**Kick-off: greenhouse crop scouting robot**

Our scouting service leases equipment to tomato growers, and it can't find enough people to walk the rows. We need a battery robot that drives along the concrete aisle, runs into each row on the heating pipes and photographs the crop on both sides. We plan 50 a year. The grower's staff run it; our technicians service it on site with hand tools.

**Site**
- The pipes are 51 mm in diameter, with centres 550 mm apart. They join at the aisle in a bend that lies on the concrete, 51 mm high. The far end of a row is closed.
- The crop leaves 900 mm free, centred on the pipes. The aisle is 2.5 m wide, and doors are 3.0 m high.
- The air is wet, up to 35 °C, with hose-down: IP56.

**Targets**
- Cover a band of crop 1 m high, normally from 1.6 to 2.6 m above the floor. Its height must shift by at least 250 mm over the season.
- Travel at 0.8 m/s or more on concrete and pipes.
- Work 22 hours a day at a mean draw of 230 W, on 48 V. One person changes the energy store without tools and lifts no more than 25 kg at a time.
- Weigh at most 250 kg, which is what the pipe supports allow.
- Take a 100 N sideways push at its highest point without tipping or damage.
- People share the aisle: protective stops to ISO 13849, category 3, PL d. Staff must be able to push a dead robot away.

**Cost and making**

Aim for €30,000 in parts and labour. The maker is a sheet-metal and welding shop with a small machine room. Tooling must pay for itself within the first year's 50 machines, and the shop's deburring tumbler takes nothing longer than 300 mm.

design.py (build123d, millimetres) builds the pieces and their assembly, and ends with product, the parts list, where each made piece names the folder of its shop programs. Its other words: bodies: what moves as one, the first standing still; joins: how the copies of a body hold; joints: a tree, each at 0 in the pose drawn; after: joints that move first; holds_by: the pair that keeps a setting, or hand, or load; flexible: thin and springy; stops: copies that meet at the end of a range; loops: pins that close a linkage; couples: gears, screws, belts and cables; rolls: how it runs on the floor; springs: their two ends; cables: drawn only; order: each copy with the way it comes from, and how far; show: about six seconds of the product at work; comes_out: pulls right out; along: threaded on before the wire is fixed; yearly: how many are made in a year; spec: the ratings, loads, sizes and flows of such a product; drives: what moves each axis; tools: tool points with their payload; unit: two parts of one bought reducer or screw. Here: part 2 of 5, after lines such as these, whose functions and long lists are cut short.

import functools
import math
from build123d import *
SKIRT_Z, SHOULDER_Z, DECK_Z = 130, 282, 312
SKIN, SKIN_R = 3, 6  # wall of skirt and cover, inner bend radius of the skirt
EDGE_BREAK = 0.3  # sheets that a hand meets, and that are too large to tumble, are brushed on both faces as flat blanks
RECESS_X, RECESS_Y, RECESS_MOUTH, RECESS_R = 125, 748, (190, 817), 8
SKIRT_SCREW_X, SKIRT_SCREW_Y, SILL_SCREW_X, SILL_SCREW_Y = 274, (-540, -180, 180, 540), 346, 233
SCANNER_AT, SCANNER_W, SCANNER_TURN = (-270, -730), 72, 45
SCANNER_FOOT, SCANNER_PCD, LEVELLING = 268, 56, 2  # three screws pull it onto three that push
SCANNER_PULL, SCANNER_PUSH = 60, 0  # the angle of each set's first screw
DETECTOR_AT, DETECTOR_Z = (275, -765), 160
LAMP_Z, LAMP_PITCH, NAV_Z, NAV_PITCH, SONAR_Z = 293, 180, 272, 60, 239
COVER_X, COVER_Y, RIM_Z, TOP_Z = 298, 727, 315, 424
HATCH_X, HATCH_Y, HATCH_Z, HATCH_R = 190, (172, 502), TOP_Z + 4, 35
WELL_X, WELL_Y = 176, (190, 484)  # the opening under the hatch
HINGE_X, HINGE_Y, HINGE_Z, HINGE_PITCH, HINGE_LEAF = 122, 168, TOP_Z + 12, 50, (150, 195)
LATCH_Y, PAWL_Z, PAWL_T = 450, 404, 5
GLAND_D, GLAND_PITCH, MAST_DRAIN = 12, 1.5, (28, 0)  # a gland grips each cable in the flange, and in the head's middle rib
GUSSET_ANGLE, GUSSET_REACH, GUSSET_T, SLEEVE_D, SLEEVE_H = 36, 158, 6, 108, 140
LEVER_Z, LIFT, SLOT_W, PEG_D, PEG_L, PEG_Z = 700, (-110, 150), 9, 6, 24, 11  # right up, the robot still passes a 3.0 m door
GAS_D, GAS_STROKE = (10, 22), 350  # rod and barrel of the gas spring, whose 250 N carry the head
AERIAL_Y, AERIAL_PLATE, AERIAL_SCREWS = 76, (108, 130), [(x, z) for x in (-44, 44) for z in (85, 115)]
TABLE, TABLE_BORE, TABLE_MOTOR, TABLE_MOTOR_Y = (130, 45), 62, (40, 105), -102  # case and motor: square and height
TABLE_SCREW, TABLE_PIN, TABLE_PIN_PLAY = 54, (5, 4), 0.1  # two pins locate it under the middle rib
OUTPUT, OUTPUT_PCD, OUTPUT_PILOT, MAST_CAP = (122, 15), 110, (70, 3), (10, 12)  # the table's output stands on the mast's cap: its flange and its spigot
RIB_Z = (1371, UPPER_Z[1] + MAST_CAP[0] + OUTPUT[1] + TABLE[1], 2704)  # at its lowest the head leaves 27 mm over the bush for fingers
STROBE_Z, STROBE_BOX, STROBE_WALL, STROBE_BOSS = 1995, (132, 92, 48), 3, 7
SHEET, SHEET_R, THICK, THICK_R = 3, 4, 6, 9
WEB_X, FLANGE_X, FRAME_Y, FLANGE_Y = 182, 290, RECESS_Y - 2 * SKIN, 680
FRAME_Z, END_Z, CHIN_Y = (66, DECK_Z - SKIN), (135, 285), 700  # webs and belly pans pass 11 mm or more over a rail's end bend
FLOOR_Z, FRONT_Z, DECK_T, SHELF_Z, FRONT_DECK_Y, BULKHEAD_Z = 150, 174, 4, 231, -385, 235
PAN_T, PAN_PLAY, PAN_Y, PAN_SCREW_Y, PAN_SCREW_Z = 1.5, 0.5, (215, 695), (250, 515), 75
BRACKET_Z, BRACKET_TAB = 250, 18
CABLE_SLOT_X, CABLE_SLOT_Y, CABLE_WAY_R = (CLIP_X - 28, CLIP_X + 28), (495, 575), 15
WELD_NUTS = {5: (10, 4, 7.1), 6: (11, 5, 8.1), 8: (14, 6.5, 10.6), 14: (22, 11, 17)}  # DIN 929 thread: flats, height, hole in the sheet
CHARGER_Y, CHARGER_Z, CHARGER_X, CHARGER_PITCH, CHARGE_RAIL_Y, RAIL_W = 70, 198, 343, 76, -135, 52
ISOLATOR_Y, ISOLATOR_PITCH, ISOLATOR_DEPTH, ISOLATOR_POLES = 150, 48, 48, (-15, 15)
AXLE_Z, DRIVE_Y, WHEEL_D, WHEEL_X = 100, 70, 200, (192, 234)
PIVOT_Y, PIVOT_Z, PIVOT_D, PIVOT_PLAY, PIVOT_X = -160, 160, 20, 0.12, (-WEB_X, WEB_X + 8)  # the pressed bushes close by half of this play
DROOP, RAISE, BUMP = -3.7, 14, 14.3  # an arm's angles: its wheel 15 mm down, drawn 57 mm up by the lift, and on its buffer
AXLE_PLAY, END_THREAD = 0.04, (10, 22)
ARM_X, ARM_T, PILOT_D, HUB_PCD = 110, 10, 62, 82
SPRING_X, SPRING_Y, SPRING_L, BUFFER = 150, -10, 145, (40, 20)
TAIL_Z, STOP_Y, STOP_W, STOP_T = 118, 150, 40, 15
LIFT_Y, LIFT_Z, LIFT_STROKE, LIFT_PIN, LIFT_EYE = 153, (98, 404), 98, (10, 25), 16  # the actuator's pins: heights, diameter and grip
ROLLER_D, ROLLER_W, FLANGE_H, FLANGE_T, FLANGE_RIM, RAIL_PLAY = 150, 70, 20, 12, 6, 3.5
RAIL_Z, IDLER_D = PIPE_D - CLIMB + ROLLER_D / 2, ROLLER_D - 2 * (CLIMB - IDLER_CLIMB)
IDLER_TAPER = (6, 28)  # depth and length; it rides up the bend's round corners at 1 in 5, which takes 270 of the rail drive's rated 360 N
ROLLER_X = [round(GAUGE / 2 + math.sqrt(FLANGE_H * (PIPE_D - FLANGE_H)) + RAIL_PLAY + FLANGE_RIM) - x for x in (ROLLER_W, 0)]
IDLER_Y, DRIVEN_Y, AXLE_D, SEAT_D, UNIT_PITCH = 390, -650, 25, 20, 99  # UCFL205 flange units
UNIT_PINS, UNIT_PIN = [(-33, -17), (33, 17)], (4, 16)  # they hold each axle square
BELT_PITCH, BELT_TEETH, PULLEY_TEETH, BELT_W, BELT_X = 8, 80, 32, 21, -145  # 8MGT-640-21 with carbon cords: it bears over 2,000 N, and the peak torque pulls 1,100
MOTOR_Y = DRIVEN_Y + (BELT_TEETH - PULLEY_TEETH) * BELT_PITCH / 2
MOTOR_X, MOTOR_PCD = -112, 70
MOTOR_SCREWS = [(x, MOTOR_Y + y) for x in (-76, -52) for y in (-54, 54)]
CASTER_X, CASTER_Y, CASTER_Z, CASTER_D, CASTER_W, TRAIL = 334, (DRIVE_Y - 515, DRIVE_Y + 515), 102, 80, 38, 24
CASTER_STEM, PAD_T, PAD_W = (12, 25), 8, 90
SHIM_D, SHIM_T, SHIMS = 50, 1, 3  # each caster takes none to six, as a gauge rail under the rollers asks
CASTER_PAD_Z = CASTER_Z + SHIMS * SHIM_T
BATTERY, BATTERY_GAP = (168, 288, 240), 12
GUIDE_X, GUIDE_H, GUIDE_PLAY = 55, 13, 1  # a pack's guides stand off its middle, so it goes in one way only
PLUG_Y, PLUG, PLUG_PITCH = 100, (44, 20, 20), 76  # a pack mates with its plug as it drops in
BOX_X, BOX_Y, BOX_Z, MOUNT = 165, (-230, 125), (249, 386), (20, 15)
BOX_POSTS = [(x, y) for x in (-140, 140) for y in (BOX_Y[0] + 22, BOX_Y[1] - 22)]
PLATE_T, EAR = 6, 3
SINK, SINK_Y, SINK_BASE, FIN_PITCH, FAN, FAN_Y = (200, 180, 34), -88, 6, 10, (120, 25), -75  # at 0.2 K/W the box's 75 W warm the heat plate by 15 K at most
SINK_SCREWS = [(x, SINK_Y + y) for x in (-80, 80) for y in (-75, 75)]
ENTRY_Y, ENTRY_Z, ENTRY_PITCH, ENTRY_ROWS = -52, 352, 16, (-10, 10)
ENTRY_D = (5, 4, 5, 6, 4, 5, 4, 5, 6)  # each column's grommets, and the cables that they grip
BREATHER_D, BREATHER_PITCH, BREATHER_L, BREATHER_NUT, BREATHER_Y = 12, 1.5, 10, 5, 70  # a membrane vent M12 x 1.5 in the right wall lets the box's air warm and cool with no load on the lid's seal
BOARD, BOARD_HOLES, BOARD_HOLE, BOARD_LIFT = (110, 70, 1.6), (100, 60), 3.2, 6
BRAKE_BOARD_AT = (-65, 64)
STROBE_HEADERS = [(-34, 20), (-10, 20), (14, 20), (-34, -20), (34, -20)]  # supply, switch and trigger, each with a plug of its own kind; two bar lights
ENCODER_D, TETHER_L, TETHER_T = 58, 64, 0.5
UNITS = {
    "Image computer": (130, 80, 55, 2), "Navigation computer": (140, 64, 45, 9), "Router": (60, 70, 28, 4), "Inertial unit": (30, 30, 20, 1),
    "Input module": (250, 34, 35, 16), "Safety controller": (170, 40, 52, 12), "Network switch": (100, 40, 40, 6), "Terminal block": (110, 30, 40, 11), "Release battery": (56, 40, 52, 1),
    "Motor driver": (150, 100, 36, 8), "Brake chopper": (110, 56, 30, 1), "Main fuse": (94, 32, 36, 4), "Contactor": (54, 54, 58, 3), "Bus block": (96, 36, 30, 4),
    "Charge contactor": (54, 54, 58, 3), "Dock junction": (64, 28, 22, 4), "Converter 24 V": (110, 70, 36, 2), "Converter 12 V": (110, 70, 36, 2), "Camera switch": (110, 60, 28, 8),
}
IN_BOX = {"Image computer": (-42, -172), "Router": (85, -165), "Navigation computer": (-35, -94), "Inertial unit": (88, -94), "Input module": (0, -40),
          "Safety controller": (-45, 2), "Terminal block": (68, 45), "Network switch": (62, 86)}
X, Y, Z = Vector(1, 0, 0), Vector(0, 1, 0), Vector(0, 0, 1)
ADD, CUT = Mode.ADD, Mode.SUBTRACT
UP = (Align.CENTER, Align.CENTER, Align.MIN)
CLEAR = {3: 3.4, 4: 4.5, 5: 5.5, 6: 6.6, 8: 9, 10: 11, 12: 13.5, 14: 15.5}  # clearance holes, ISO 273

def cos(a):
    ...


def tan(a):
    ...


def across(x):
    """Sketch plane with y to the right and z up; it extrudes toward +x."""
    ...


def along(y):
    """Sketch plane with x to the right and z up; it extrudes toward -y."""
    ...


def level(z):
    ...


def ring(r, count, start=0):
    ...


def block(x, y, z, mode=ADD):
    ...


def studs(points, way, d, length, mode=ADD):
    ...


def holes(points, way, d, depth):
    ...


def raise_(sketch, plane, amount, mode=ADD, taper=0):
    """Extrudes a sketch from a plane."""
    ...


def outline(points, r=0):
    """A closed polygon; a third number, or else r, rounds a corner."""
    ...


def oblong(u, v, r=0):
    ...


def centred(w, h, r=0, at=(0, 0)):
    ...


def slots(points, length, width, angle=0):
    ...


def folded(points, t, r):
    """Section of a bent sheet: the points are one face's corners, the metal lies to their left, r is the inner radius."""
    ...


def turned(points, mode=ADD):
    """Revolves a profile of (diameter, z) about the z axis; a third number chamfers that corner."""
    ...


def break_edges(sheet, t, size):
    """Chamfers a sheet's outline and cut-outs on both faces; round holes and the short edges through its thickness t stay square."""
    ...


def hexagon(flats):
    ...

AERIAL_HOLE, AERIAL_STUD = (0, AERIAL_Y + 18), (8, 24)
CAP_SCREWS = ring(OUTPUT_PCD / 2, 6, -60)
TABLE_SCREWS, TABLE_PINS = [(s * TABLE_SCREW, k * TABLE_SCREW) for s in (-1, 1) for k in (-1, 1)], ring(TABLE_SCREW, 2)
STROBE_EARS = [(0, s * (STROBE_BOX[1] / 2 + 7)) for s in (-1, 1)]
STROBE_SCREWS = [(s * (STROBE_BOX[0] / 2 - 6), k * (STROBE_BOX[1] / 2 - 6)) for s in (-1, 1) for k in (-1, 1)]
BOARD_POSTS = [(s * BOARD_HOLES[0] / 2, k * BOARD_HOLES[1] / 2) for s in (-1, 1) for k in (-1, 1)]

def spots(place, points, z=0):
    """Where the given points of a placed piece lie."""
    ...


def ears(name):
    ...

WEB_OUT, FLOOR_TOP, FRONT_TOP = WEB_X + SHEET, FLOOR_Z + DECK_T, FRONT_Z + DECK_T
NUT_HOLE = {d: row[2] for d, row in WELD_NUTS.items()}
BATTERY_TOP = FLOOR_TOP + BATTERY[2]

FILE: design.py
def make_pack_guide():
    top = BATTERY_TOP - 10
    with BuildPart() as p:  # it runs in a groove of the pack; its top is a lead-in
        raise_(outline([(0, FLOOR_TOP), (GUIDE_H, FLOOR_TOP), (GUIDE_H, top - 35, 20), (4, top), (0, top)]), across(-THICK / 2), THICK)
    return p.part


def make_scanner_bracket():
    x, y = SCANNER_AT
    with BuildPart() as p:  # it carries a scanner clear of the corner bumper
        raise_(outline([(-WEB_OUT, -FLANGE_Y - 5), (x + 22, -FLANGE_Y - 5, 40), (x - 37, y + 36, 30), (x - 37, y - 38, 36), (x + 22, y - 38, 30), (-WEB_OUT, -FRAME_Y)]), level(0), -THICK)
        holes([(x, y, 0)], -Z, 24, THICK)
        for start, d in ((SCANNER_PULL, CLEAR[5]), (SCANNER_PUSH, 5)):
            holes([(x + u, y + v, 0) for u, v in ring(SCANNER_PCD / 2, 3, start)], -Z, d, THICK)
    return p.part


def make_caster_pad():
    tip = CASTER_X + 20
    with BuildPart() as p:
        raise_(outline([(WEB_OUT, -PAD_W / 2), (tip, -26, 20), (tip, 26, 20), (WEB_OUT, PAD_W / 2)]), level(CASTER_PAD_Z), PAD_T)
        holes([(CASTER_X, 0, CASTER_PAD_Z)], Z, CASTER_STEM[0] + 0.5, PAD_T)
    return p.part


def make_caster_shim():
    with BuildPart() as p:
        studs([(0, 0, 0)], Z, SHIM_D, SHIM_T)
        holes([(0, 0, 0)], Z, CASTER_STEM[0] + 0.5, SHIM_T)
    return p.part


def make_caster_cheek():
    low, tip = CASTER_PAD_Z + PAD_T, CASTER_X - 20
    with BuildPart() as p:
        raise_(outline([(WEB_OUT, low), (tip, low), (tip, low + 12), (WEB_OUT + 15, BULKHEAD_Z), (WEB_OUT, BULKHEAD_Z)]), along(THICK / 2), THICK)
    return p.part


def make_detector_arm():
    x, y = DETECTOR_AT
    with BuildPart() as p:
        raise_(outline([(WEB_OUT, -FRAME_Y), (x - 25, y - 14, 20), (x + 14, y - 14, 13), (x + 14, y + 14, 13), (WEB_OUT + 35, y + 30, 40), (WEB_OUT + 10, -CHIN_Y - 5), (WEB_OUT, -CHIN_Y - 5)]), level(-SHEET / 2), SHEET)
        holes([(x, y, -SHEET / 2)], Z, 18.5, SHEET)
        u, v = ring(SCANNER_PCD / 2, 3, SCANNER_PULL)[2]
        holes([(-SCANNER_AT[0] - u, SCANNER_AT[1] + v, -SHEET / 2)], Z, 10, SHEET)  # a driver reaches the scanner's screw through it
    return p.part


def make_skirt_bracket():
    sill, x = SKIRT_Z + SKIN, (SILL_SCREW_X - 20, SILL_SCREW_X + 12)
    with BuildPart() as p:
        raise_(folded([(-BRACKET_TAB, BRACKET_Z), (-BRACKET_TAB, sill), (14, sill)], SHEET, SHEET_R), across(WEB_OUT), x[1] - WEB_OUT)
        shape = [(WEB_OUT, 190), (x[0], 165, 10), (x[0], sill), (x[1], sill), (x[1], 160), (CHARGER_X + 4, 170), (CHARGER_X + 4, 235, 6), (WEB_OUT, BRACKET_Z)]
        raise_(outline(shape), along(20), 40, Mode.INTERSECT)
        holes([(SILL_SCREW_X, 0, sill)], Z, NUT_HOLE[6], SHEET)
    return p.part


def make_charge_rail():
    with BuildPart() as p:
        raise_(folded([(WEB_OUT, CHARGE_RAIL_Y), (CHARGER_X, CHARGE_RAIL_Y), (CHARGER_X, SILL_SCREW_Y - BRACKET_TAB)], THICK, THICK_R), level(CHARGER_Z - RAIL_W / 2), RAIL_W)
        holes([(CHARGER_X, CHARGER_Y + s * CHARGER_PITCH / 2, CHARGER_Z) for s in (-1, 1)], -X, 5, THICK)
        holes([(CHARGER_X, CHARGER_Y, CHARGER_Z)], -X, 18, THICK)  # for the docking switch's socket
    return p.part


def make_switch_rail():
    with BuildPart() as p:
        block((-CHARGER_X, THICK - CHARGER_X), (BRACKET_TAB - SILL_SCREW_Y, SILL_SCREW_Y + BRACKET_TAB - SHEET), (CHARGER_Z - RAIL_W / 2, CHARGER_Z + RAIL_W / 2))
        holes([(-CHARGER_X, ISOLATOR_Y, CHARGER_Z)], X, 23, THICK)
        holes([(-CHARGER_X, ISOLATOR_Y + s * ISOLATOR_PITCH / 2, CHARGER_Z) for s in (-1, 1)], X, CLEAR[5], THICK)
    return p.part


def make_belly_pan(edge=EDGE_BREAK):
    x, low, top = WEB_OUT + PAN_PLAY + PAN_T, FRAME_Z[0] - 4, PAN_SCREW_Z + 7
    with BuildPart() as p:
        raise_(folded([(-x, top), (-x, low), (x, low), (x, top)], PAN_T, 2), along(PAN_Y[1]), PAN_Y[1] - PAN_Y[0])
        holes([(-x, y, PAN_SCREW_Z) for y in PAN_SCREW_Y], X, CLEAR[5], 2 * x)
        break_edges(p.part, PAN_T, edge)
    return p.part


def make_cable_clip():
    with BuildPart() as p:
        raise_(oblong((-33, 33), (0, 28), 5), along(7), 14)
        raise_(oblong((-30, 30), (3, 25), 2), along(7), 14, CUT)
        block((-4, 4), (-7, 7), (10, 30), CUT)
        holes([(0, 0, 0)], Z, CLEAR[3], 3)
    return p.part


def make_battery_clamp():
    with BuildPart() as p:
        raise_(centred(90, 44, 10), level(0), THICK)
        holes([(0, 0, 0)], Z, 7, THICK)
    return p.part


def make_pawl():
    with BuildPart() as p:
        raise_(oblong((-11, 11), (-11, 42), 8), level(0), PAWL_T)
        raise_(centred(7.2, 7.2), level(0), PAWL_T, CUT)
    return p.part


# ================================================================ floor drives; round pieces have z along the axle, from the robot's middle
ARM_OUT = ARM_X + ARM_T
BEARING, BEARING_X = (25, 52, 15), (121, 158)  # 6205
CIRCLIP, CIRCLIP_GROOVE = (48, 55, 2), (BEARING_X[0] - 2.3, BEARING_X[0] - 0.15)  # DIN 472 52 x 2; it leaves the bearings 0.3 of end play
SEAL, SEAL_X = (30, 42, 7), 175  # lip seal DIN 3760; its jacket is sold 0.2 over size
HOUSING_X, HOUSING_FLANGE, SPIGOT_L = (ARM_OUT - 5, 186), (96, 10), 3  # the gearbox's spigot ends 2 mm short of the housing, so both flanges clamp the arm
SHAFT_D = (SEAT_D - 0.03, BEARING[0] + 0.01, BEARING[0] - 0.03)  # in the gearbox, in the bearings (k6), in the wheel
SHAFT_X, SHAFT_COLLAR = (30, ARM_X + 2, BEARING_X[1] + BEARING[2] - 1, WHEEL_X[1] - 1), (BEARING_X[0] + BEARING[2], BEARING_X[1])
HUB_SCREWS = ring(HUB_PCD / 2, 4, 45)
HUB_X, TUBE_D, BUSH = 25, 36, (25, 20, 3)
TUBE_X = (HUB_X + 2 * BUSH[2] + 0.3, WEB_X - BUSH[2] - 0.7)  # both arms and the lift's hub lie between the webs with 2 mm to spare
KEYS = {6: (6, 3.5, 2.8), 8: (7, 4, 3.3)}  # DIN 6885 width: height, depth in the shaft, depth in the hub
WHEEL_KEY, GEAR_KEY = (8, 32, sum(WHEEL_X) / 2), (6, 50, 65)  # width, length, middle
ROLLER_KEY, PULLEY_KEY = (6, 25, ROLLER_X[0] + 14), (8, 28, BELT_X - 5)
ROLLER_HUB = ROLLER_X[0] + 50
AXLE_END, LOCK_WASHER = ROLLER_HUB + 0.2, (10.7, 16.6, 2.5)  # an end screw clamps on the axle's steel, not on the roller


def key_floor(d, width):
    return d / 2 - KEYS[width][1]


def key_seat(d, key):
    width, length, middle = key
    raise_(slots([(0, middle)], length, width, 90), across(key_floor(d, width)), d, CUT)


def keyed_bore(d, width, z):
    holes([(0, 0, z[0])], Z, d, z[1] - z[0])
    block((0, d / 2 + KEYS[width][2]), (-width / 2, width / 2), z, CUT)


def make_swing_arm(edge=EDGE_BREAK):
    y, z = PIVOT_Y - DRIVE_Y, PIVOT_Z - AXLE_Z
    end, tail = STOP_Y + 25 - DRIVE_Y, TAIL_Z - AXLE_Z
    with BuildPart() as p:
        raise_(outline([(52, -52, 30), (52, tail - 10, 10), (end, tail - 5, 5), (end, tail + ARM_T + 6, 5), (40, 54, 30), (-50, 54), (y + 40, z + 30, 60), (y - 30, z + 30, 26), (y - 30, z - 28, 26), (-50, -52, 60)]), across(0), ARM_T)
        holes([(0, 0, 0)], X, PILOT_D, ARM_T)
        holes([(0, y, z)], X, TUBE_D + 0.1, ARM_T)
        holes([(0, *q) for q in HUB_SCREWS], X, 7, ARM_T)
        break_edges(p.part, ARM_T, edge)
    return p.part


def make_arm_tail():
    x = SPRING_X - ARM_OUT
    with BuildPart() as p:  # it lies between the bump buffer and the lift's
        raise_(outline([(-x, -25), (24, -25, 10), (24, 25, 10), (-x, 25)]), level(0), ARM_T)
    return p.part


def make_spring_seat():
    x = SPRING_X - ARM_OUT
    with BuildPart() as p:
        raise_(outline([(-x, -29), (28, -29, 20), (28, 29, 20), (-x, 29)]), level(0), -ARM_T)
        holes([(0, 0, 0)], -Z, 8, ARM_T)
    return p.part


def bushed_tube(a, b):
    with BuildPart() as p:
        turned([(BUSH[0], a, 0.5), (TUBE_D, a, 0.5), (TUBE_D, b, 0.5), (BUSH[0], b, 0.5)])
    return p.part


def make_pivot_tube():
    return bushed_tube(*TUBE_X)


def make_lift_hub():
    return bushed_tube(-HUB_X, HUB_X)


def make_pivot_bush():
    seat, length, collar = BUSH
    with BuildPart() as p:
        turned([(PIVOT_D, -length, 0.3), (seat + 0.06, -length, 0.5), (seat + 0.06, 0), (34, 0), (34, collar, 0.5), (PIVOT_D, collar, 0.5)])
    return p.part


def make_pivot_shaft():
    d, (a, b) = PIVOT_D - PIVOT_PLAY, PIVOT_X
    with BuildPart() as p:  # its free end takes a puller
        turned([(0, a), (d, a, 1), (d, b, 1), (0, b)])
        holes([(0, 0, a)], Z, *END_THREAD)
        holes([(0, 0, b)], -Z, *END_THREAD)
    return p.part


def make_bearing_housing():
    (start, end), shoulder, lip, (a, b) = HOUSING_X, BEARING_X[1] + BEARING[2], SEAL_X + SEAL[2], CIRCLIP_GROOVE
    (d, t), seat = HOUSING_FLANGE, BEARING[1] + 0.02  # H7: the standing outer rings slide in by hand
    with BuildPart() as p:
        turned([(seat, start, 0.5), (PILOT_D - 0.04, start, 0.5), (PILOT_D - 0.04, ARM_OUT), (d, ARM_OUT, 0.5), (d, ARM_OUT + t, 0.5), (68, ARM_OUT + t), (68, end, 2),
                (34, end), (34, lip), (SEAL[1], lip), (SEAL[1], shoulder, 0.8), (seat, shoulder)])
        holes([(0, 0, a)], Z, CIRCLIP[1], b - a)
        holes([(*q, ARM_OUT) for q in HUB_SCREWS], Z, CLEAR[6], t)
    return p.part


def make_wheel_shaft():
    (gear, seat, slip), (start, step, free, end), collar = SHAFT_D, SHAFT_X, SHAFT_COLLAR
    with BuildPart() as p:
        turned([(0, start), (gear, start, 1), (gear, step), (seat, step, 0.8), (seat, collar[0]), (31, collar[0], 0.5), (31, collar[1], 0.5), (seat, collar[1]),
                (seat, free), (slip, free + 1), (slip, end, 1), (0, end)])
        holes([(0, 0, end)], -Z, *END_THREAD)
        key_seat(BEARING[0], WHEEL_KEY)
        key_seat(SEAT_D, GEAR_KEY)
    return p.part


def make_seal_sleeve():
    a, b = BEARING_X[1] + BEARING[2], WHEEL_X[0]
    with BuildPart() as p:
        turned([(BEARING[0] + 0.1, a), (SEAL[0], a, 0.8), (SEAL[0], b, 0.5), (BEARING[0] + 0.1, b)])
    return p.part


def make_end_washer():
    with BuildPart() as p:
        turned([(CLEAR[10], 0), (36, 0), (36, THICK), (CLEAR[10], THICK)])
    return p.part


SPRING = dict(wire=6, outer=54, active_coils=12, free_length=213)  # 10 N/mm: 680 N as drawn, which is 440 N at the wheel; 1,060 N with the wheel drawn up


def make_spring():
    bore = SPRING["outer"] - 2 * SPRING["wire"]
    with BuildPart() as p:
        turned([(bore, 0), (SPRING["outer"], 0), (SPRING["outer"], SPRING_L), (bore, SPRING_L)])
    return p.part


STOP_Z = round(PIVOT_Z + (STOP_Y + BUFFER[0] / 2 - 2 - PIVOT_Y) * tan(DROOP) + (TAIL_Z - PIVOT_Z) / cos(DROOP) - BUFFER[1], 1)


def make_stop_bar(edge=EDGE_BREAK):
    with BuildPart() as p:
        raise_(centred(2 * SPRING_X + STOP_W, STOP_W, 12), level(0), -STOP_T)
        holes([(s * SPRING_X, 0, 0) for s in (-1, 1)], -Z, 8, STOP_T)
        break_edges(p.part, STOP_T, edge)
    return p.part


def make_lift_lever():
    y, z, end, eye = PIVOT_Y, PIVOT_Z, LIFT_Y + 14, LIFT_Z[0]
    with BuildPart() as p:  # it dips under the fan
        raise_(outline([(y - 26, z + 26, 24), (y - 26, z - 22, 22), (y + 90, z - 56, 60), (STOP_Y - 17, STOP_Z), (end, STOP_Z), (end, eye + 14, 12), (y + 100, z - 20, 60), (y + 20, z + 26, 20)]), across(-ARM_T / 2), ARM_T)
        holes([(-ARM_T / 2, y, z)], X, TUBE_D + 0.1, ARM_T)
        holes([(-ARM_T / 2, LIFT_Y, eye)], X, LIFT_PIN[0] + 0.2, ARM_T)
    return p.part


# ================================================================ rail axles
def rail_axle():
    d, seat, end = AXLE_D - AXLE_PLAY, SEAT_D - 0.03, AXLE_END
    half = [(d, ROLLER_X[0], 0.8), (seat, ROLLER_X[0]), (seat, end, 1), (0, end)]
    with BuildPart() as p:
        turned([(q[0], -q[1], *q[2:]) for q in half[::-1]] + half)
        for s in (-1, 1):
            holes([(0, 0, s * end)], Z * -s, *END_THREAD)
            key_seat(SEAT_D, (*ROLLER_KEY[:2], s * ROLLER_KEY[2]))
    return p.part


def make_idler_axle():
    return rail_axle()


def make_driven_axle():
    with BuildPart() as p:
        add(rail_axle())
        key_seat(AXLE_D, PULLEY_KEY)
    return p.part


TREAD_T = 8


def roller(d, *barrel):
    """A flanged roller that runs on the pipe at that diameter; barrel is its profile from the inner face to the flange."""
    (a, b), flange = ROLLER_X, d + 2 * FLANGE_H
    with BuildPart() as p:
        turned([(SEAT_D, a, 0.5), *barrel, (barrel[-1][0], b - FLANGE_T), (d + 6, b - FLANGE_T), (flange, b - FLANGE_RIM), (flange, b, 1), (116, b), (116, ROLLER_HUB), (SEAT_D, ROLLER_HUB)])
        keyed_bore(SEAT_D, ROLLER_KEY[0], ROLLER_X)
    return p.part


def make_idler_roller():
    depth, length = IDLER_TAPER
    return roller(IDLER_D, (IDLER_D - 2 * depth, ROLLER_X[0], 2), (IDLER_D, ROLLER_X[0] + length))


def make_driven_roller():
    return roller(ROLLER_D, (ROLLER_D - 2 * TREAD_T, ROLLER_X[0], 1))


def make_roller_tread():
    a, b = ROLLER_X[0] + 2, ROLLER_X[1] - FLANGE_T
    with BuildPart() as p:
        turned([(ROLLER_D - 2 * TREAD_T, a), (ROLLER_D, a, 4), (ROLLER_D, b), (ROLLER_D - 2 * TREAD_T, b)])
    return p.part


GEAR_SCREWS = ring(MOTOR_PCD / 2, 4, 45)


def make_motor_bracket():
    x, half = MOTOR_X - THICK, FRONT_DECK_Y - MOTOR_Y
    with BuildPart() as p:
        raise_(folded([(MOTOR_X + 74, FRONT_Z), (x, FRONT_Z), (x, RAIL_Z - 46)], THICK, THICK_R), along(MOTOR_Y + half), 2 * half)
        raise_(outline([(MOTOR_Y + s * u, z) for s in (1, -1) for u, z in [(30, RAIL_Z - 46), (half, RAIL_Z + 10), (half, FRONT_Z)][::s]]), across(x), 80, Mode.INTERSECT)
        holes([(MOTOR_X, MOTOR_Y, RAIL_Z)], -X, 50.3, THICK)
        holes([(MOTOR_X, MOTOR_Y + u, RAIL_Z + v) for u, v in GEAR_SCREWS], -X, CLEAR[6], THICK)
        raise_(slots(MOTOR_SCREWS, 19, CLEAR[8], 90), level(FRONT_Z), -THICK, CUT)  # the belt is tensioned in these
    return p.part


# ================================================================ electronics box
ENTRY_COLUMNS = len(ENTRY_D)
ENTRY_HOLES = [((k - (ENTRY_COLUMNS - 1) / 2) * ENTRY_PITCH, z) for k in range(ENTRY_COLUMNS) for z in ENTRY_ROWS]
ENTRY_SCREW = ENTRY_COLUMNS * ENTRY_PITCH / 2 + 12
PLATE_Z, LID_Z = BOX_Z[0] + SHEET + PLATE_T, BOX_Z[1] + 2
RELIEF, RELIEF_H = SHEET + SHEET_R + 1, 11  # where two bends meet in a corner of the box
BOX_CORNERS = [Pos(s * BOX_X, BOX_Y[k], BOX_Z[0]) * Rot(0, 0, 90 * n) for n, (s, k) in enumerate(((-1, 0), (1, 0), (1, 1), (-1, 1)))]

def make_box():
    (a, b), (low, top), corner = BOX_Y, BOX_Z, RELIEF
    with BuildPart() as p:
        raise_(folded([(-BOX_X, top), (-BOX_X, low), (BOX_X, low), (BOX_X, top)], SHEET, SHEET_R), along(b - corner), b - a - 2 * corner)
        raise_(folded([(a, top), (a, low), (b, low), (b, top)], SHEET, SHEET_R), across(corner - BOX_X), 2 * (BOX_X - corner))
        for s in (-1, 1):
            block((s * BOX_X, s * (BOX_X - SHEET)), (a + SHEET + 0.5, b - SHEET - 0.5), (low + RELIEF_H, top))
        for y in ((a, a + SHEET), (b - SHEET, b)):
            block((SHEET - BOX_X, BOX_X - SHEET), y, (low + RELIEF_H, top))
        raise_(centred(ENTRY_COLUMNS * ENTRY_PITCH + 4, 36, 5, (ENTRY_Y, ENTRY_Z)), across(-BOX_X), 2 * BOX_X, CUT)
        holes([(-BOX_X, ENTRY_Y + s * ENTRY_SCREW, ENTRY_Z) for s in (-1, 1)], X, CLEAR[4], 2 * BOX_X)
        holes([(BOX_X, BREATHER_Y, ENTRY_Z)], -X, BREATHER_D + 0.2, SHEET)
        holes([(*q, low) for q in BOX_POSTS], Z, CLEAR[6], SHEET)
        holes([(*q, low) for q in SINK_SCREWS], Z, CLEAR[4], SHEET)
    return p.part


def make_box_sealant():
    with BuildPart() as p:  # it plugs a corner's relief and covers its seam
        block((0, RELIEF), (0, RELIEF), (0, RELIEF_H))
        raise_(outline([(SHEET, SHEET), (RELIEF, SHEET), (SHEET, RELIEF)]), level(0), BOX_Z[1] - BOX_Z[0])
    return p.part


def make_heat_plate():
    with BuildPart() as p:
        raise_(oblong((10 - BOX_X, BOX_X - 10), (BOX_Y[0] + 10, BOX_Y[1] - 10), 8), level(PLATE_Z - PLATE_T), PLATE_T)
        holes([(*q, PLATE_Z) for q in BOX_POSTS], -Z, CLEAR[6], PLATE_T)
        holes([(*q, PLATE_Z) for q in SINK_SCREWS], -Z, 4, PLATE_T)
        holes([(x + u, y, PLATE_Z) for name, (x, y) in IN_BOX.items() for u, _ in ears(name)], -Z, 4, PLATE_T)
        holes(spots(Pos(*BRAKE_BOARD_AT), BOARD_POSTS, PLATE_Z), -Z, 3, PLATE_T)
    return p.part


def make_box_lid():
    with BuildPart() as p:
        raise_(oblong((-BOX_X - 4, BOX_X + 4), (BOX_Y[0] - 4, BOX_Y[1] + 4), 6), level(LID_Z), SHEET)
        holes([(*q, LID_Z) for q in BOX_POSTS], Z, CLEAR[6], SHEET)
    return p.part


def make_lid_gasket():
    with BuildPart() as p:  # 3 mm foam, squeezed to 2
        raise_(oblong((-BOX_X - 3, BOX_X + 3), (BOX_Y[0] - 3, BOX_Y[1] + 3), 5), level(LID_Z - 3), 3)
        raise_(oblong((7 - BOX_X, BOX_X - 7), (BOX_Y[0] + 7, BOX_Y[1] - 7), 3), level(LID_Z - 3), 3, CUT)
    return p.part


def bare_board():
    with BuildPart() as p:
        raise_(centred(*BOARD[:2]), level(0), BOARD[2])
        holes([(*q, 0) for q in BOARD_POSTS], Z, BOARD_HOLE, BOARD[2])
    return p.part


def make_brake_board():
    return bare_board()


def make_strobe_board():
    return bare_board()


# ================================================================ standard parts
E_CLIP = (8, 16, 1)  # DIN 6799
FLATS = {5: 8, 6: 10, 8: 13, 10: 16, 12: 18, 14: 21}


def make_screw(name):
    kind, size = name.split(" M")
    d, length = (float(v) for v in size.split("x"))
    with BuildPart() as p:
        turned([(0, -length), (d, -length, 0.1 * d), (d, 0), (0, 0)])
        if kind == "ISO4017":
            raise_(hexagon(FLATS[d]), level(0), {8: 5.3, 10: 6.4, 14: 8.8}[d])
        elif kind == "ISO4762":
            head = {3: 5.5, 4: 7, 5: 8.5, 6: 10, 8: 13, 10: 16}[d]
            turned([(0, 0), (head, 0), (head, d, 0.1 * d), (0, d)])
            raise_(hexagon(0.8 * d), level(d), -0.55 * d, CUT)
        elif kind == "ISO7380":
            head, high = {3: (5.7, 1.65), 4: (7.6, 2.2), 5: (9.5, 2.75), 6: (10.5, 3.3)}[d]
            turned([(0, 0), (head, 0), (head, 0.15 * high), (0.85 * head, 0.55 * high), (0.45 * head, high), (0, high)])
            raise_(hexagon(0.6 * d), level(high), -0.6 * high, CUT)
        elif kind == "ISO4026":
            raise_(hexagon(0.5 * d), level(0), -0.4 * d, CUT)
    return p.part


def make_gland():
    with BuildPart() as p:
        turned([(0, -8), (GLAND_D, -8), (GLAND_D, 5.5), (16.8, 5.5), (16.8, 16), (15.9, 17.1), (12, 22), (0, 22)])
        raise_(hexagon(15), level(0), 3.5)
        holes([(0, 0, -8)], Z, 6.5, 30)
    return p.part


def make_clevis_pin():
    (d, grip), (groove, _, t) = LIFT_PIN, E_CLIP
    with BuildPart() as p:
        turned([(0, -grip - 4), (d, -grip - 4, 0.8), (d, -grip - t - 0.05), (groove, -grip - t - 0.05), (groove, -grip), (d, -grip), (d, 0), (d + 6, 0), (d + 6, 3, 0.8), (0, 3)])
    return p.part


def make_e_clip():
    groove, outside, t = E_CLIP
    with BuildPart() as p:
        turned([(groove, 0), (outside, 0), (outside, t), (groove, t)])
        block((0, outside), (-3.5, 3.5), (0, t), CUT)
    return p.part


def make_circlip():
    bore, outside, t = CIRCLIP
    with BuildPart() as p:  # its taper and eyes are left off
        turned([(bore, 0), (outside, 0), (outside, t), (bore, t)])
        block((0, outside), (-6, 6), (0, t), CUT)
    return p.part


def make_nut(d, flats, height):
    with BuildPart() as p:
        raise_(hexagon(flats), level(0), height)
        holes([(0, 0, 0)], Z, d, height)
    return p.part


def make_lock_nut(d, flats, steel, height):
    with BuildPart() as p:
        raise_(hexagon(flats), level(0), steel)
        turned([(0, steel), (0.94 * flats, steel), (0.8 * flats, height), (0, height)])
        holes([(0, 0, 0)], Z, d, height)
    return p.part


def make_weld_nut(d):
    flats, height, hole = WELD_NUTS[d]
    with BuildPart() as p:
        raise_(hexagon(flats), level(0), height)
        studs([(0, 0, 0)], -Z, hole - 0.2, 0.6)
        holes([(0, 0, height)], -Z, d, height + 0.6)
    return p.part


def make_trim(way, t, r=CABLE_WAY_R):
    """Edge trim round a cable way in a sheet of that thickness."""
    (u, v), wall, lip = way, 1.2, 5
    with BuildPart() as p:
        raise_(oblong(u, v, r), level(0), t)
        for z in (-wall, t):
            raise_(oblong((u[0] - lip, u[1] + lip), (v[0] - lip, v[1] + lip), r + lip), level(z), wall)
        raise_(oblong((u[0] + wall, u[1] - wall), (v[0] + wall, v[1] - wall), r - wall), level(-wall), t + 2 * wall, CUT)
    return p.part


def make_wing_nut():
    with BuildPart() as p:
        turned([(0, 0), (12, 0), (10, 7.8), (0, 7.8)])
        raise_(outline([(-5, 3), (5, 3), (15, 13), (10, 15.6), (4.5, 7.8), (-4.5, 7.8), (-10, 15.6), (-15, 13)]), along(1.2), 2.4)
        holes([(0, 0, 0)], Z, 6, 16)
    return p.part


def make_ring(bore, outside, height):
    with BuildPart() as p:
        turned([(bore, 0), (outside, 0), (outside, height), (bore, height)])
    return p.part


def make_insert():
    with BuildPart() as p:
        turned([(6, -8), (7, -8), (7, 0), (6, 0)])
    return p.part


def make_key(key):
    width, length, _ = key
    with BuildPart() as p:
        raise_(slots([(0, 0)], length, width, 90), across(0), KEYS[width][0])
    return p.part


def make_spacer(d, flats, length, stud):
    with BuildPart() as p:
        raise_(hexagon(flats), level(0), length)
        studs([(0, 0, 0)], -Z, d, stud)
        holes([(0, 0, length)], -Z, d, min(14, length - 2))
    return p.part


def make_buffer():
    with BuildPart() as p:
        turned([(0, -10), (8, -10), (8, 0), (BUFFER[0], 0), (*BUFFER, 2), (0, BUFFER[1])])
    return p.part


def make_box_mount():
    with BuildPart() as p:
        turned([(0, -8), (6, -8), (6, 0), (MOUNT[0], 0), MOUNT, (6, MOUNT[1]), (6, MOUNT[1] - 8), (0, MOUNT[1] - 8)])
    return p.part


# ================================================================ bought units
def make_wheel_centre():
    a, b = WHEEL_X
    with BuildPart() as p:
        turned([(0, a), (54, a, 1), (54, a + 18), (152, a + 18), (156, a + 2), (170, a + 2), (170, b), (156, b), (152, b - 16), (54, b - 16), (54, b, 1), (0, b)])
        keyed_bore(BEARING[0], WHEEL_KEY[0], WHEEL_X)
    return p.part


def make_wheel_tread():
    with BuildPart() as p:
        turned([(170, WHEEL_X[0] + 2), (WHEEL_D, WHEEL_X[0] + 2, 4), (WHEEL_D, WHEEL_X[1], 4), (170, WHEEL_X[1])])
    return p.part


GEAR_CUBE, FLOOR_MOTOR, RAIL_MOTOR = 90, (115, 100), (85, 120)  # gearbox's length to the motor, motor's length
BRAKE_L, CAP_L, SOCKET_L = 35, 22, 12


def make_floor_gearbox():
    half, face = GEAR_CUBE / 2, ARM_X
    with BuildPart() as p:
        raise_(centred(GEAR_CUBE, GEAR_CUBE, 8), level(face), -GEAR_CUBE)
        turned([(44, face), (PILOT_D - 0.04, face), (PILOT_D - 0.04, face + SPIGOT_L, 0.5), (44, face + SPIGOT_L)])
        studs([(-half, 0, face - half)], -X, 80, FLOOR_MOTOR[0] - half - 10)
        raise_(centred(60, 60, 6, (0, face - half)), across(-FLOOR_MOTOR[0]), 10)
        holes([(0, 0, face)], -Z, 35.2, GEAR_CUBE)
        holes([(0, 0, face - half + 9.8)], Z, 64.4, 12.4)
        holes([(0, 0, face - half)], -X, 14.2, FLOOR_MOTOR[0])
        holes([(*q, face) for q in HUB_SCREWS], -Z, 6, 14)
    return p.part


def make_floor_output():
    z = (ARM_X - GEAR_CUBE + 1, ARM_X - 1)
    with BuildPart() as p:
        studs([(0, 0, z[0])], Z, 35, z[1] - z[0])
        studs([(0, 0, ARM_X - GEAR_CUBE / 2 + 10)], Z, 64, 12)  # crown wheel
        keyed_bore(SEAT_D, GEAR_KEY[0], z)
    return p.part


def make_rail_gearbox():
    with BuildPart() as p:
        turned([(SEAT_D + 0.2, 3), (50, 3, 0.5), (50, 0), (80, 0, 1), (80, 10 - RAIL_MOTOR[0], 2), (SEAT_D + 0.2, 10 - RAIL_MOTOR[0])][::-1])
        raise_(centred(60, 60, 6), level(-RAIL_MOTOR[0]), 10)
        holes([(0, 0, -RAIL_MOTOR[0])], Z, 14.2, 10)
        holes([(*q, 0) for q in GEAR_SCREWS], -Z, 6, 13)
    return p.part


MOTOR_KEY = (6, 28, MOTOR_X - BELT_X)


def make_rail_output():
    with BuildPart() as p:
        turned([(0, -40), (SEAT_D, -40), (SEAT_D, 60, 1), (0, 60)])
        key_seat(SEAT_D, MOTOR_KEY)
    return p.part


def make_stator(length):
    """A motor's housing with its windings; z runs from its flange toward its brake."""
    with BuildPart() as p:
        raise_(outline([(s * u, k * v) for s, k, flip in ((1, 1, 1), (-1, 1, -1), (-1, -1, 1), (1, -1, -1)) for u, v in [(30, 22), (22, 30)][::flip]]), level(0), length)
        turned([(0, 0), (14.2, 0), (14.2, 12), (33, 12), (33, length - 12), (14.2, length - 12), (14.2, length), (0, length)], CUT)
    return p.part


def make_rotor(length, reach):
    with BuildPart() as p:
        turned([(0, -reach), (14, -reach), (14, 13), (32, 13), (32, length - 13), (14, length - 13), (14, length + BRAKE_L + 10), (0, length + BRAKE_L + 10)])
    return p.part


def make_brake():
    with BuildPart() as p:
        turned([(14.2, 0), (58, 0), (58, BRAKE_L, 1.5), (14.2, BRAKE_L)])
    return p.part


FLOOR_SOCKETS = ring(15, 3)
RAIL_SOCKETS = [(-18, 0), (0, 0), (18, 0)]


def make_floor_encoder():
    with BuildPart() as p:
        turned([(14.2, 0), (54, 0), (54, CAP_L, 2), (0, CAP_L), (0, 11), (14.2, 11)])
        studs([(*q, CAP_L) for q in FLOOR_SOCKETS], Z, 14, SOCKET_L)
    return p.part


def make_rail_encoder():
    with BuildPart() as p:
        raise_(centred(58, 58, 6), level(0), CAP_L)
        holes([(0, 0, 0)], Z, 14.2, 11)
        studs([(29, u, CAP_L / 2) for u, _ in RAIL_SOCKETS], X, 14, SOCKET_L)
    return p.part


PULLEY_D = PULLEY_TEETH * BELT_PITCH / math.pi - 1.6
PULLEY_SCREW_Z = BELT_W / 2 + 11


def make_pulley(bore, key):
    w = BELT_W / 2 + 1
    with BuildPart() as p:
        studs([(0, 0, -w)], Z, PULLEY_D, 2 * w)
        holes([(*q, -w) for q in ring(PULLEY_D / 2 - 0.8, PULLEY_TEETH)], Z, 5.2, 2 * w)
        studs([(0, 0, -w - 2), (0, 0, w)], Z, round(PULLEY_D) + 9, 2)
        studs([(0, 0, w)], Z, bore + 20, 17)
        keyed_bore(bore, key, (-w - 2, w + 17))
        holes([(0, 0, PULLEY_SCREW_Z)], -Y, 6, 40)
    return p.part


def make_belt():
    span = MOTOR_Y - DRIVEN_Y
    with BuildPart() as p:  # its teeth lie in the pulleys' grooves
        for d, mode in ((PULLEY_D + 5, ADD), (PULLEY_D, CUT)):
            raise_(slots([(DRIVEN_Y + span / 2, RAIL_Z)], span + d, d), across(BELT_X - BELT_W / 2), BELT_W, mode)
    return p.part


def make_flange_unit():
    with BuildPart() as p:
        raise_(outline([(82, 0, 14), (0, 38, 34), (-82, 0, 14), (0, -38, 34)]), level(0), 13)
        turned([(0, 0), (64, 0), (62, 27, 2), (0, 27)])
        holes([(0, 0, 0)], Z, 34.2, 27)
        holes([(s * UNIT_PITCH / 2, 0, 0) for s in (-1, 1)], Z, 16, 13)
        holes([(*q, 0) for q in UNIT_PINS], Z, UNIT_PIN[0], 13)
    return p.part


def make_set_collar(outside, z, screw_z):
    """The ring of a bearing unit or encoder, which a set screw holds on its axle."""
    with BuildPart() as p:
        turned([(AXLE_D, z[0]), (outside, z[0]), (outside, z[1], 0.5), (AXLE_D, z[1])])
        holes([(0, 0, screw_z)], -Y, 6, outside)
    return p.part


ENCODER_FLAT, ENCODER_SOCKET_L = ENCODER_D / 2 - 3, ENCODER_D / 2 + 14


def make_axle_encoder():
    with BuildPart() as p:
        turned([(36.2, -18), (ENCODER_D, -18, 2), (ENCODER_D, 18, 2), (36.2, 18)])
        block((-20, 20), (ENCODER_FLAT, ENCODER_D), (-18, 18), CUT)
        studs([(ENCODER_FLAT, 0, 0)], X, 12, ENCODER_SOCKET_L - ENCODER_FLAT)
    return p.part


def make_encoder_tether():
    top = FLOOR_Z - RAIL_Z - TETHER_T
    with BuildPart() as p:  # a spring leaf: it only keeps the case from turning, which rides on the axle
        raise_(folded([(-10, ENCODER_FLAT), (14, ENCODER_FLAT), (TETHER_L - 12, top), (TETHER_L + 8, top)], TETHER_T, 2), level(-7), 14)
        holes([(TETHER_L, top, 0)], Y, CLEAR[4], TETHER_T)
    return p.part


def make_caster_plate():
    with BuildPart() as p:  # the swivel head; when a caster hangs, a spring and cam in it set the fork straight ahead, 14 mm clear of the pipe
        turned([(0, -11), (52, -11, 1), (52, 0, 1), (CASTER_STEM[0], 0), (*CASTER_STEM, 1), (0, CASTER_STEM[1])])
    return p.part


def make_caster_fork():
    top, r, x = CASTER_Z - 11, CASTER_D / 2, CASTER_W / 2 + 1
    with BuildPart() as p:
        raise_(centred(2 * x + 6, 36, 2), level(top), -4)
        leg = outline([(-16, top - 2), (-12, 66), (TRAIL - 8, r - 13, 10), (TRAIL + 15, r - 13, 10), (16, top - 16), (16, top - 2)])
        for u in (-x - 3, x):
            raise_(leg, across(u), 3)
        studs([(-x - 8, TRAIL, r)], X, 10, 2 * x + 16)
        for u in (-x - 8, x + 3):
            raise_(Pos(TRAIL, r) * hexagon(13), across(u), 5)
    return p.part


def make_caster_wheel():
    w = CASTER_W / 2
    half = [(24, 1), (CASTER_D, 1, 1.5), (CASTER_D, w, 3), (56, w), (54, w - 3), (24, w - 3), (22, w + 0.8), (10.1, w + 0.8)]
    with BuildPart() as p:
        turned([(q[0], -q[1], *q[2:]) for q in half[::-1]] + half)
    return p.part


LIFT_ROD, LIFT_MOTOR_X = (24, 150), 38  # diameter, length above its pin


def make_lift_actuator():
    top = LIFT_Z[1]
    with BuildPart() as p:
        raise_(oblong((-11, 11), (top - 18, top + 11), 5), across(-LIFT_EYE / 2), LIFT_EYE)
        raise_(oblong((-18, LIFT_MOTOR_X + 18), (-18, 18), 14), level(top - 15), -40)
        studs([(LIFT_MOTOR_X, 0, top - 55)], -Z, 34, 80)
        studs([(LIFT_MOTOR_X + 18, 0, top - 35)], X, 10, 3)
        raise_(centred(32, 32, 8), level(top - 55), -127)
        holes([(0, 0, LIFT_Z[0])], Z, LIFT_ROD[0] + 0.2, LIFT_ROD[1] + LIFT_STROKE + 2)
        holes([(-LIFT_EYE / 2, 0, top)], X, LIFT_PIN[0] + 0.1, LIFT_EYE)
    return p.part


def make_lift_rod():
    (d, length), pin = LIFT_ROD, LIFT_Z[0]
    with BuildPart() as p:
        turned([(0, pin - 12), (d, pin - 12, 1), (d, pin + length), (0, pin + length)])
        block((-ARM_T / 2 - 0.3, ARM_T / 2 + 0.3), (-d, d), (pin - 12, pin + 22), CUT)
        holes([(-d / 2, 0, pin)], X, LIFT_PIN[0] + 0.1, d)
    return p.part


GAS_MOUTH = TOP_Z + 30 - LIFT[0]  # of the barrel; the rod points down


def make_gas_spring():
    rod, barrel = GAS_D
    with BuildPart() as p:
        turned([(rod + 0.2, GAS_MOUTH), (barrel, GAS_MOUTH, 2), (barrel, RIB_Z[1], 2), (8, RIB_Z[1]), (8, RIB_Z[1] + 14, 0.6), (0, RIB_Z[1] + 14), (0, GAS_MOUTH + GAS_STROKE + 40), (rod + 0.2, GAS_MOUTH + GAS_STROKE + 40)])
    return p.part


def make_gas_spring_rod():
    with BuildPart() as p:
        turned([(0, -9), (8, -9, 0.6), (8, 0), (GAS_D[0], 0), (GAS_D[0], GAS_STROKE + 60), (0, GAS_STROKE + 60)])
        raise_(hexagon(13), level(0), 6)
    return p.part


TABLE_SOCKETS = [(x, TABLE_MOTOR_Y + y) for x, y in ring(12, 3, 90)]  # supply in, Ethernet, supply out
TABLE_HUB = TABLE_BORE + 10


def make_rotary_table():
    (side, height), (motor, length) = TABLE, TABLE_MOTOR
    with BuildPart() as p:
        raise_(centred(side, side, 8), level(0), -height)
        raise_(oblong((-motor / 2 - 6, motor / 2 + 6), (TABLE_MOTOR_Y - motor / 2 - 6, 0), 8), level(0), 10 - height)
        raise_(centred(motor, motor, 4, (0, TABLE_MOTOR_Y)), level(0), length)
        studs([(*q, length) for q in TABLE_SOCKETS], Z, 12, 8)
        studs([(*q, 0) for q in TABLE_PINS], Z, *TABLE_PIN)
        holes([(0, 0, 0)], -Z, TABLE_HUB + 0.2, height)
        holes([(*q, 0) for q in TABLE_SCREWS], -Z, 6, 12)
    return p.part


def make_table_output():
    (d, t), (pilot, high), face = OUTPUT, OUTPUT_PILOT, -TABLE[1] - OUTPUT[1]
    with BuildPart() as p:
        turned([(pilot, face, 0.5), (d, face, 0.5), (d, face + t - 0.2), (TABLE_HUB, face + t - 0.2), (TABLE_HUB, -1), (TABLE_BORE, -1), (TABLE_BORE, face + high + 1), (pilot, face + high + 1)])
        holes([(*q, face) for q in CAP_SCREWS], Z, 5, 13)
    return p.part


def make_heat_sink():
    w, length, h = SINK
    with BuildPart() as p:
        raise_(centred(w, length, at=(0, SINK_Y)), level(0), -SINK_BASE)
        with Locations((0, SINK_Y, -h)):
            with GridLocations(FIN_PITCH, 0, w // FIN_PITCH, 1):
                Box(2, length, h - SINK_BASE, align=UP)
        holes([(*q, 0) for q in SINK_SCREWS], -Z, CLEAR[4], SINK_BASE)
    return p.part


def make_fan():
    size, t = FAN
    with BuildPart() as p:  # it blows up into the fins through a guard
        raise_(centred(size, size, 6), level(0), -t)
        holes([(0, 0, 0)], -Z, size - 6, t)
        studs([(0, 0, -2)], -Z, 44, t - 2)
        with Locations(*[Pos(0, 0, -t / 2) * Rot(0, 0, a) * Pos(37, 0, 0) * Rot(35, 0, 0) for a in range(0, 360, 72)]):
            Box(35, 28, 1.5)
        with Locations((0, 0, -t)):
            with GridLocations(0, 10, 1, 11):
                Box(size, 1.5, 1.5, align=UP)
    return p.part


def make_strobe_box():
    (w, length, h), wall = STROBE_BOX, STROBE_WALL
    with BuildPart() as p:
        raise_(centred(40, length + 28, 4), level(0), EAR)
        raise_(centred(w, length, 6), level(0), h)
        raise_(centred(w - 2 * wall, length - 2 * wall, 3), level(wall), h, CUT)
        studs([(*q, 0) for q in STROBE_SCREWS], Z, 10, h)
        studs([(*q, 0) for q in BOARD_POSTS], Z, 8, STROBE_BOSS)
        holes([(*q, h) for q in STROBE_SCREWS], -Z, 4, 10)
        holes([(*q, STROBE_BOSS) for q in BOARD_POSTS], -Z, 3, 5.8)
        holes([(*q, 0) for q in STROBE_EARS], Z, CLEAR[4], EAR)
    return p.part


def make_strobe_lid():
    with BuildPart() as p:  # its foamed-in seal is left off
        raise_(centred(*STROBE_BOX[:2], 6), level(0), STROBE_WALL)
        holes([(*q, 0) for q in STROBE_SCREWS], Z, CLEAR[4], STROBE_WALL)
        holes([(*q, 0) for q in STROBE_HEADERS], Z, 12, STROBE_WALL)
    return p.part


PLUG_ENDS = (-48, 36)  # the box's lead comes from below, the mast's from above


def make_mast_plug():
    low, top = PLUG_ENDS
    with BuildPart() as p:
        turned([(0, low), (10, low), (15, -34), (15, -5), (16, -5), (16, 12), (15, 12), (15, 24), (10, top), (0, top)])
        raise_(hexagon(20), level(0), -5)
    return p.part


def sockets(name):
    length, _, _, count = UNITS[name]
    pitch = min(24, (length - 14) / max(count - 1, 1))
    return [((k - (count - 1) / 2) * pitch, 0) for k in range(count)], min(13, pitch - 1.5)


def make_unit(name):
    """A boxed unit with two ears and a row of sockets; the wide ones have cooling fins."""
    length, width, height, _ = UNITS[name]
    points, d = sockets(name)
    with BuildPart() as p:
        raise_(centred(length + 28, min(width, 40), 4), level(0), EAR)
        raise_(centred(length, width, 4), level(0), height)
        studs([(*q, height) for q in points], Z, d, 8)
        holes([(*q, 0) for q in ears(name)], Z, CLEAR[4], EAR)
        if width > 60:
            with Locations(*[(0, s * y, height) for s in (-1, 1) for y in range(14, width // 2 - 4, 7)]):
                Box(length, 4, 16, mode=CUT)
    return p.part


ISOLATOR_SOCKET = (0, -31, -24)  # of its auxiliary contact


def make_isolator():
    with BuildPart() as p:
        raise_(centred(62, 46, 12), level(0), 8 - ISOLATOR_DEPTH)
        studs([(x, 0, 0) for x in ISOLATOR_POLES], -Z, 13, ISOLATOR_DEPTH)
        studs([ISOLATOR_SOCKET], Y, 10, 8)
        studs([(0, 0, 0)], Z, 22, 10)
        raise_(centred(6, 20, 2), level(10), 17)
        holes([(*q, 0) for q in ring(ISOLATOR_PITCH / 2, 2)], -Z, 5, 10)
    return p.part


def make_battery():
    w, length, h = BATTERY
    half, depth = THICK / 2 + GUIDE_PLAY, GUIDE_H + GUIDE_PLAY - (WELL_Y[1] - WELL_Y[0] - length) / 2
    groove = outline([(GUIDE_X + s * u, z) for s in (1, -1) for u, z in [(half + 8, 0), (half, 30), (half, h)][::s]])
    with BuildPart() as p:
        raise_(centred(w, length, 10), level(0), h)
        for y in (length / 2, depth - length / 2):
            raise_(groove, along(y), depth, CUT)
        raise_(centred(84, 130, 12), level(h), -52, CUT)  # the handle is sunk in, with 38 mm for the fingers
        raise_(centred(22, 14, 5, (0, h - 7)), along(65), 130)
        raise_(centred(PLUG_PITCH + 24, PLUG[1] + 16, 6, (0, PLUG_Y)), level(0), 9, CUT)
        raise_(centred(PLUG[0] + 0.2, PLUG[1] + 0.2, 4, (0, PLUG_Y)), level(0), EAR + PLUG[2], CUT)
    return p.part


def make_pack_plug():
    w, length, h = PLUG
    with BuildPart() as p:  # its nose floats 2 mm each way in its flange
        raise_(centred(w, length, 4), level(-2 * h + 8), 3 * h - 8 + EAR)
        chamfer(p.edges().group_by(Axis.Z)[-1], 3)
        raise_(centred(PLUG_PITCH + 16, length + 10, 5), level(0), EAR)
        holes([(*q, 0) for q in ring(PLUG_PITCH / 2, 2)], Z, CLEAR[4], EAR)
    return p.part


def make_entry_plate():
    with BuildPart() as p:
        raise_(centred(2 * ENTRY_SCREW + 16, 48, 8), level(0), 6)
        for slot, q in enumerate(ENTRY_HOLES):  # each grommet is sold 0.3 under its cable's size
            holes([(*q, 0)], Z, ENTRY_D[slot // 2], 6)
        holes([(s * ENTRY_SCREW, 0, 0) for s in (-1, 1)], Z, CLEAR[4], 6)
    return p.part


def make_box_vent():
    with BuildPart() as p:  # its O-ring, its membrane and the slots under its cap are left off
        turned([(0, -BREATHER_L), (BREATHER_D, -BREATHER_L), (BREATHER_D, 0), (15, 0), (15, 6, 1), (0, 6)])
        raise_(hexagon(16), level(0), 3)
        holes([(0, 0, -BREATHER_L)], Z, 7, BREATHER_L + 3)
    return p.part


def make_scanner():
    housing = Rot(0, 0, SCANNER_TURN) * centred(SCANNER_W, SCANNER_W, 8)
    with BuildPart() as p:
        raise_(housing, level(0), 42)
        chamfer(p.edges().group_by(Axis.Z)[-1], 3)
        turned([(0, -14), (16, -14), (16, 0), (66, 0), (66, 48, 2), (58, 48), (68, 72), (72, 72), (72, 82, 3), (0, 82)])
        studs([(0, 41, 38)], Z, 11, 16)  # service socket, capped
        holes([(*q, 0) for q in ring(SCANNER_PCD / 2, 3, SCANNER_PULL)], Z, 5, 10)
    return p.part


LAMP_X, LAMP_H, LAMP_T = RECESS_X - 4, (-7, 27), 12


def make_lamp():
    with BuildPart() as p:
        raise_(oblong((-LAMP_X, LAMP_X), LAMP_H, 1), level(0), LAMP_T)
        studs([(0, 0, 0)], -Z, 11, 12)
        holes([(s * LAMP_PITCH / 2, 0, 0) for s in (-1, 1)], Z, 4, 8)
    return p.part


def make_lamp_lens():
    with BuildPart() as p:
        raise_(oblong((-LAMP_X, LAMP_X), (6, LAMP_H[1]), 3), level(LAMP_T), 10)
        fillet(p.edges().group_by(Axis.Z)[-1], 2)
    return p.part


def make_lamp_clip():
    top = (LAMP_H[1], LAMP_H[1] + 1.5)
    with BuildPart() as p:  # a bright strip along the lamp's back, with a clip at each end
        block((1 - LAMP_X, LAMP_X - 1), top, (0, 3))
        for s in (-1, 1):
            block((s * (LAMP_X - 1), s * (LAMP_X - 15)), top, (0, LAMP_T))
    return p.part


def make_depth_camera():
    with BuildPart() as p:
        raise_(centred(90, 25, 3), level(0), 25)
        holes([(x, 0, 25) for x in (-28, 0, 28)], -Z, 11, 1)
        studs([(0, 0, 0)], -Z, 11, 12)
        holes([(s * NAV_PITCH / 2, 0, 0) for s in (-1, 1)], Z, 4, 8)
    return p.part


SONAR_L, SONAR_NOSE, BUTTON_L = 40, 30, 38


def make_sonar():
    with BuildPart() as p:
        raise_(hexagon(22), level(0), 4)
        turned([(0, -SONAR_L), (11, -SONAR_L), (11, -28), (18, -28), (18, SONAR_NOSE, 1), (0, SONAR_NOSE)])
    return p.part


def make_stop_base():
    with BuildPart() as p:
        turned([(0, -BUTTON_L), (22, -BUTTON_L, 1), (22, 0), (48, 0), (48, 2), (30, 5), (26, 16), (0, 16)])
    return p.part


def make_stop_knob():
    with BuildPart() as p:
        turned([(0, 16), (18, 16), (18, 21), (33, 21, 1), (33, 29), (27, 33), (14, 35), (0, 35)])
    return p.part


def make_twin_button():
    with BuildPart() as p:
        raise_(slots([(0, 0)], 64, 36, 90), level(0), 8)
        fillet(p.edges().group_by(Axis.Z)[-1], 3)
        studs([(0, s * 14, 8) for s in (-1, 1)], Z, 22, 2)
        studs([(0, 0, 0)], -Z, 22, BUTTON_L)
    return p.part


def make_key_switch():
    with BuildPart() as p:  # it frees the brakes from a battery of their own, so that a dead robot can be pushed
        turned([(0, -BUTTON_L), (22, -BUTTON_L, 1), (22, 0), (30, 0), (30, 8, 2), (20, 8), (20, 11, 1), (0, 11)])
        block((-1, 1), (-5, 5), (4, 11), CUT)
    return p.part


def make_antenna():
    with BuildPart() as p:
        raise_(centred(28, 62, 6), level(0), 7)
        chamfer(p.edges().group_by(Axis.Z)[-1], 2)
        studs([(0, 0, 0)], -Z, 16, 11)
    return p.part


def make_aerial():
    back = AERIAL_Y + GUSSET_T
    with BuildPart() as p:
        raise_(oblong((-52, 52), (24, 126), 6), along(back + 3), 3)
        raise_(oblong((-37, 37), (24, 126), 6), along(back + 24), 24)
        studs([(*AERIAL_HOLE, AERIAL_STUD[0])], Z, 12, AERIAL_STUD[1] - AERIAL_STUD[0])
        holes([(x, back, z) for x, z in AERIAL_SCREWS], Y, CLEAR[4], 3)
    return p.part


DOCK_SOCKET_L = 16  # of its docking switch


def make_charge_head():
    with BuildPart() as p:
        raise_(centred(CHARGER_PITCH + 18, 48, 8), level(0), 4)
        turned([(0, 4), (54, 4), (54, 28, 3), (40, 28), (40, 34), (0, 34)])
        raise_(centred(30, 44, 6), level(30), 26)
        studs([(0, s * 12, 56) for s in (-1, 1)], Z, 16, 3)
        studs([(-14, 0, 44)], -X, 20, 17)
        studs([(0, 0, 0)], -Z, 12, DOCK_SOCKET_L)
        holes([(s * CHARGER_PITCH / 2, 0, 0) for s in (-1, 1)], Z, CLEAR[5], 4)
    return p.part


def make_fixed_leaf():
    low, y = TOP_Z - HINGE_Z, HINGE_LEAF[0] - HINGE_Y
    with BuildPart() as p:
        raise_(oblong((-38, 38), (y - 10, -7), 4), level(low), 7)
        for x in (-38, 14):
            studs([(x, 0, 0)], X, 12, 24)
            raise_(outline([(-12, low), (-5, low), (0, -4), (0, 4), (-12, low + 7)]), across(x), 24)
        studs([(-14, 0, 0)], X, 5, 28)
        holes([(s * HINGE_PITCH / 2, y, low) for s in (-1, 1)], Z, CLEAR[6], 7)
    return p.part


def make_moving_leaf():
    low, y = HATCH_Z + SKIN - HINGE_Z, HINGE_LEAF[1] - HINGE_Y
    with BuildPart() as p:
        raise_(oblong((-38, 38), (12, y + 9), 4), level(low), 5)
        studs([(-13.8, 0, 0)], X, 12, 27.6)
        block((-13.8, 13.8), (0, 14), (low, 0))
        holes([(-14, 0, 0)], X, 5.1, 28)
        holes([(s * HINGE_PITCH / 2, y, low) for s in (-1, 1)], Z, CLEAR[5], 5)
    return p.part


def make_latch_body():
    with BuildPart() as p:
        raise_(oblong((-15, 15), (-54, 18), 6), level(0), 4)
        studs([(0, 0, 0)], -Z, 22, 20)
        holes([(0, 0, 4)], -Z, 10.1, 24)
    return p.part


def make_latch_handle():
    shoulder = PAWL_Z - HATCH_Z - SKIN
    with BuildPart() as p:
        raise_(oblong((-10, 10), (-48, 11), 5), level(4.1), 4)
        studs([(0, 0, shoulder)], Z, 10, 5 - shoulder)
        raise_(centred(7, 7), level(shoulder), 0.2 - PAWL_T)
        holes([(0, 0, shoulder - PAWL_T)], Z, 5, 13)
    return p.part


def make_clamp_lever():
    with BuildPart() as p:
        turned([(0, -25), (8, -25, 0.6), (8, 0), (15, 0), (18, 5), (18, 18, 2), (0, 18)])
        raise_(outline([(4, 8), (4, 17), (-30, 23, 20), (-52, 24, 2), (-52, 18, 2), (-28, 15)]), across(-5.5), 11)
    return p.part
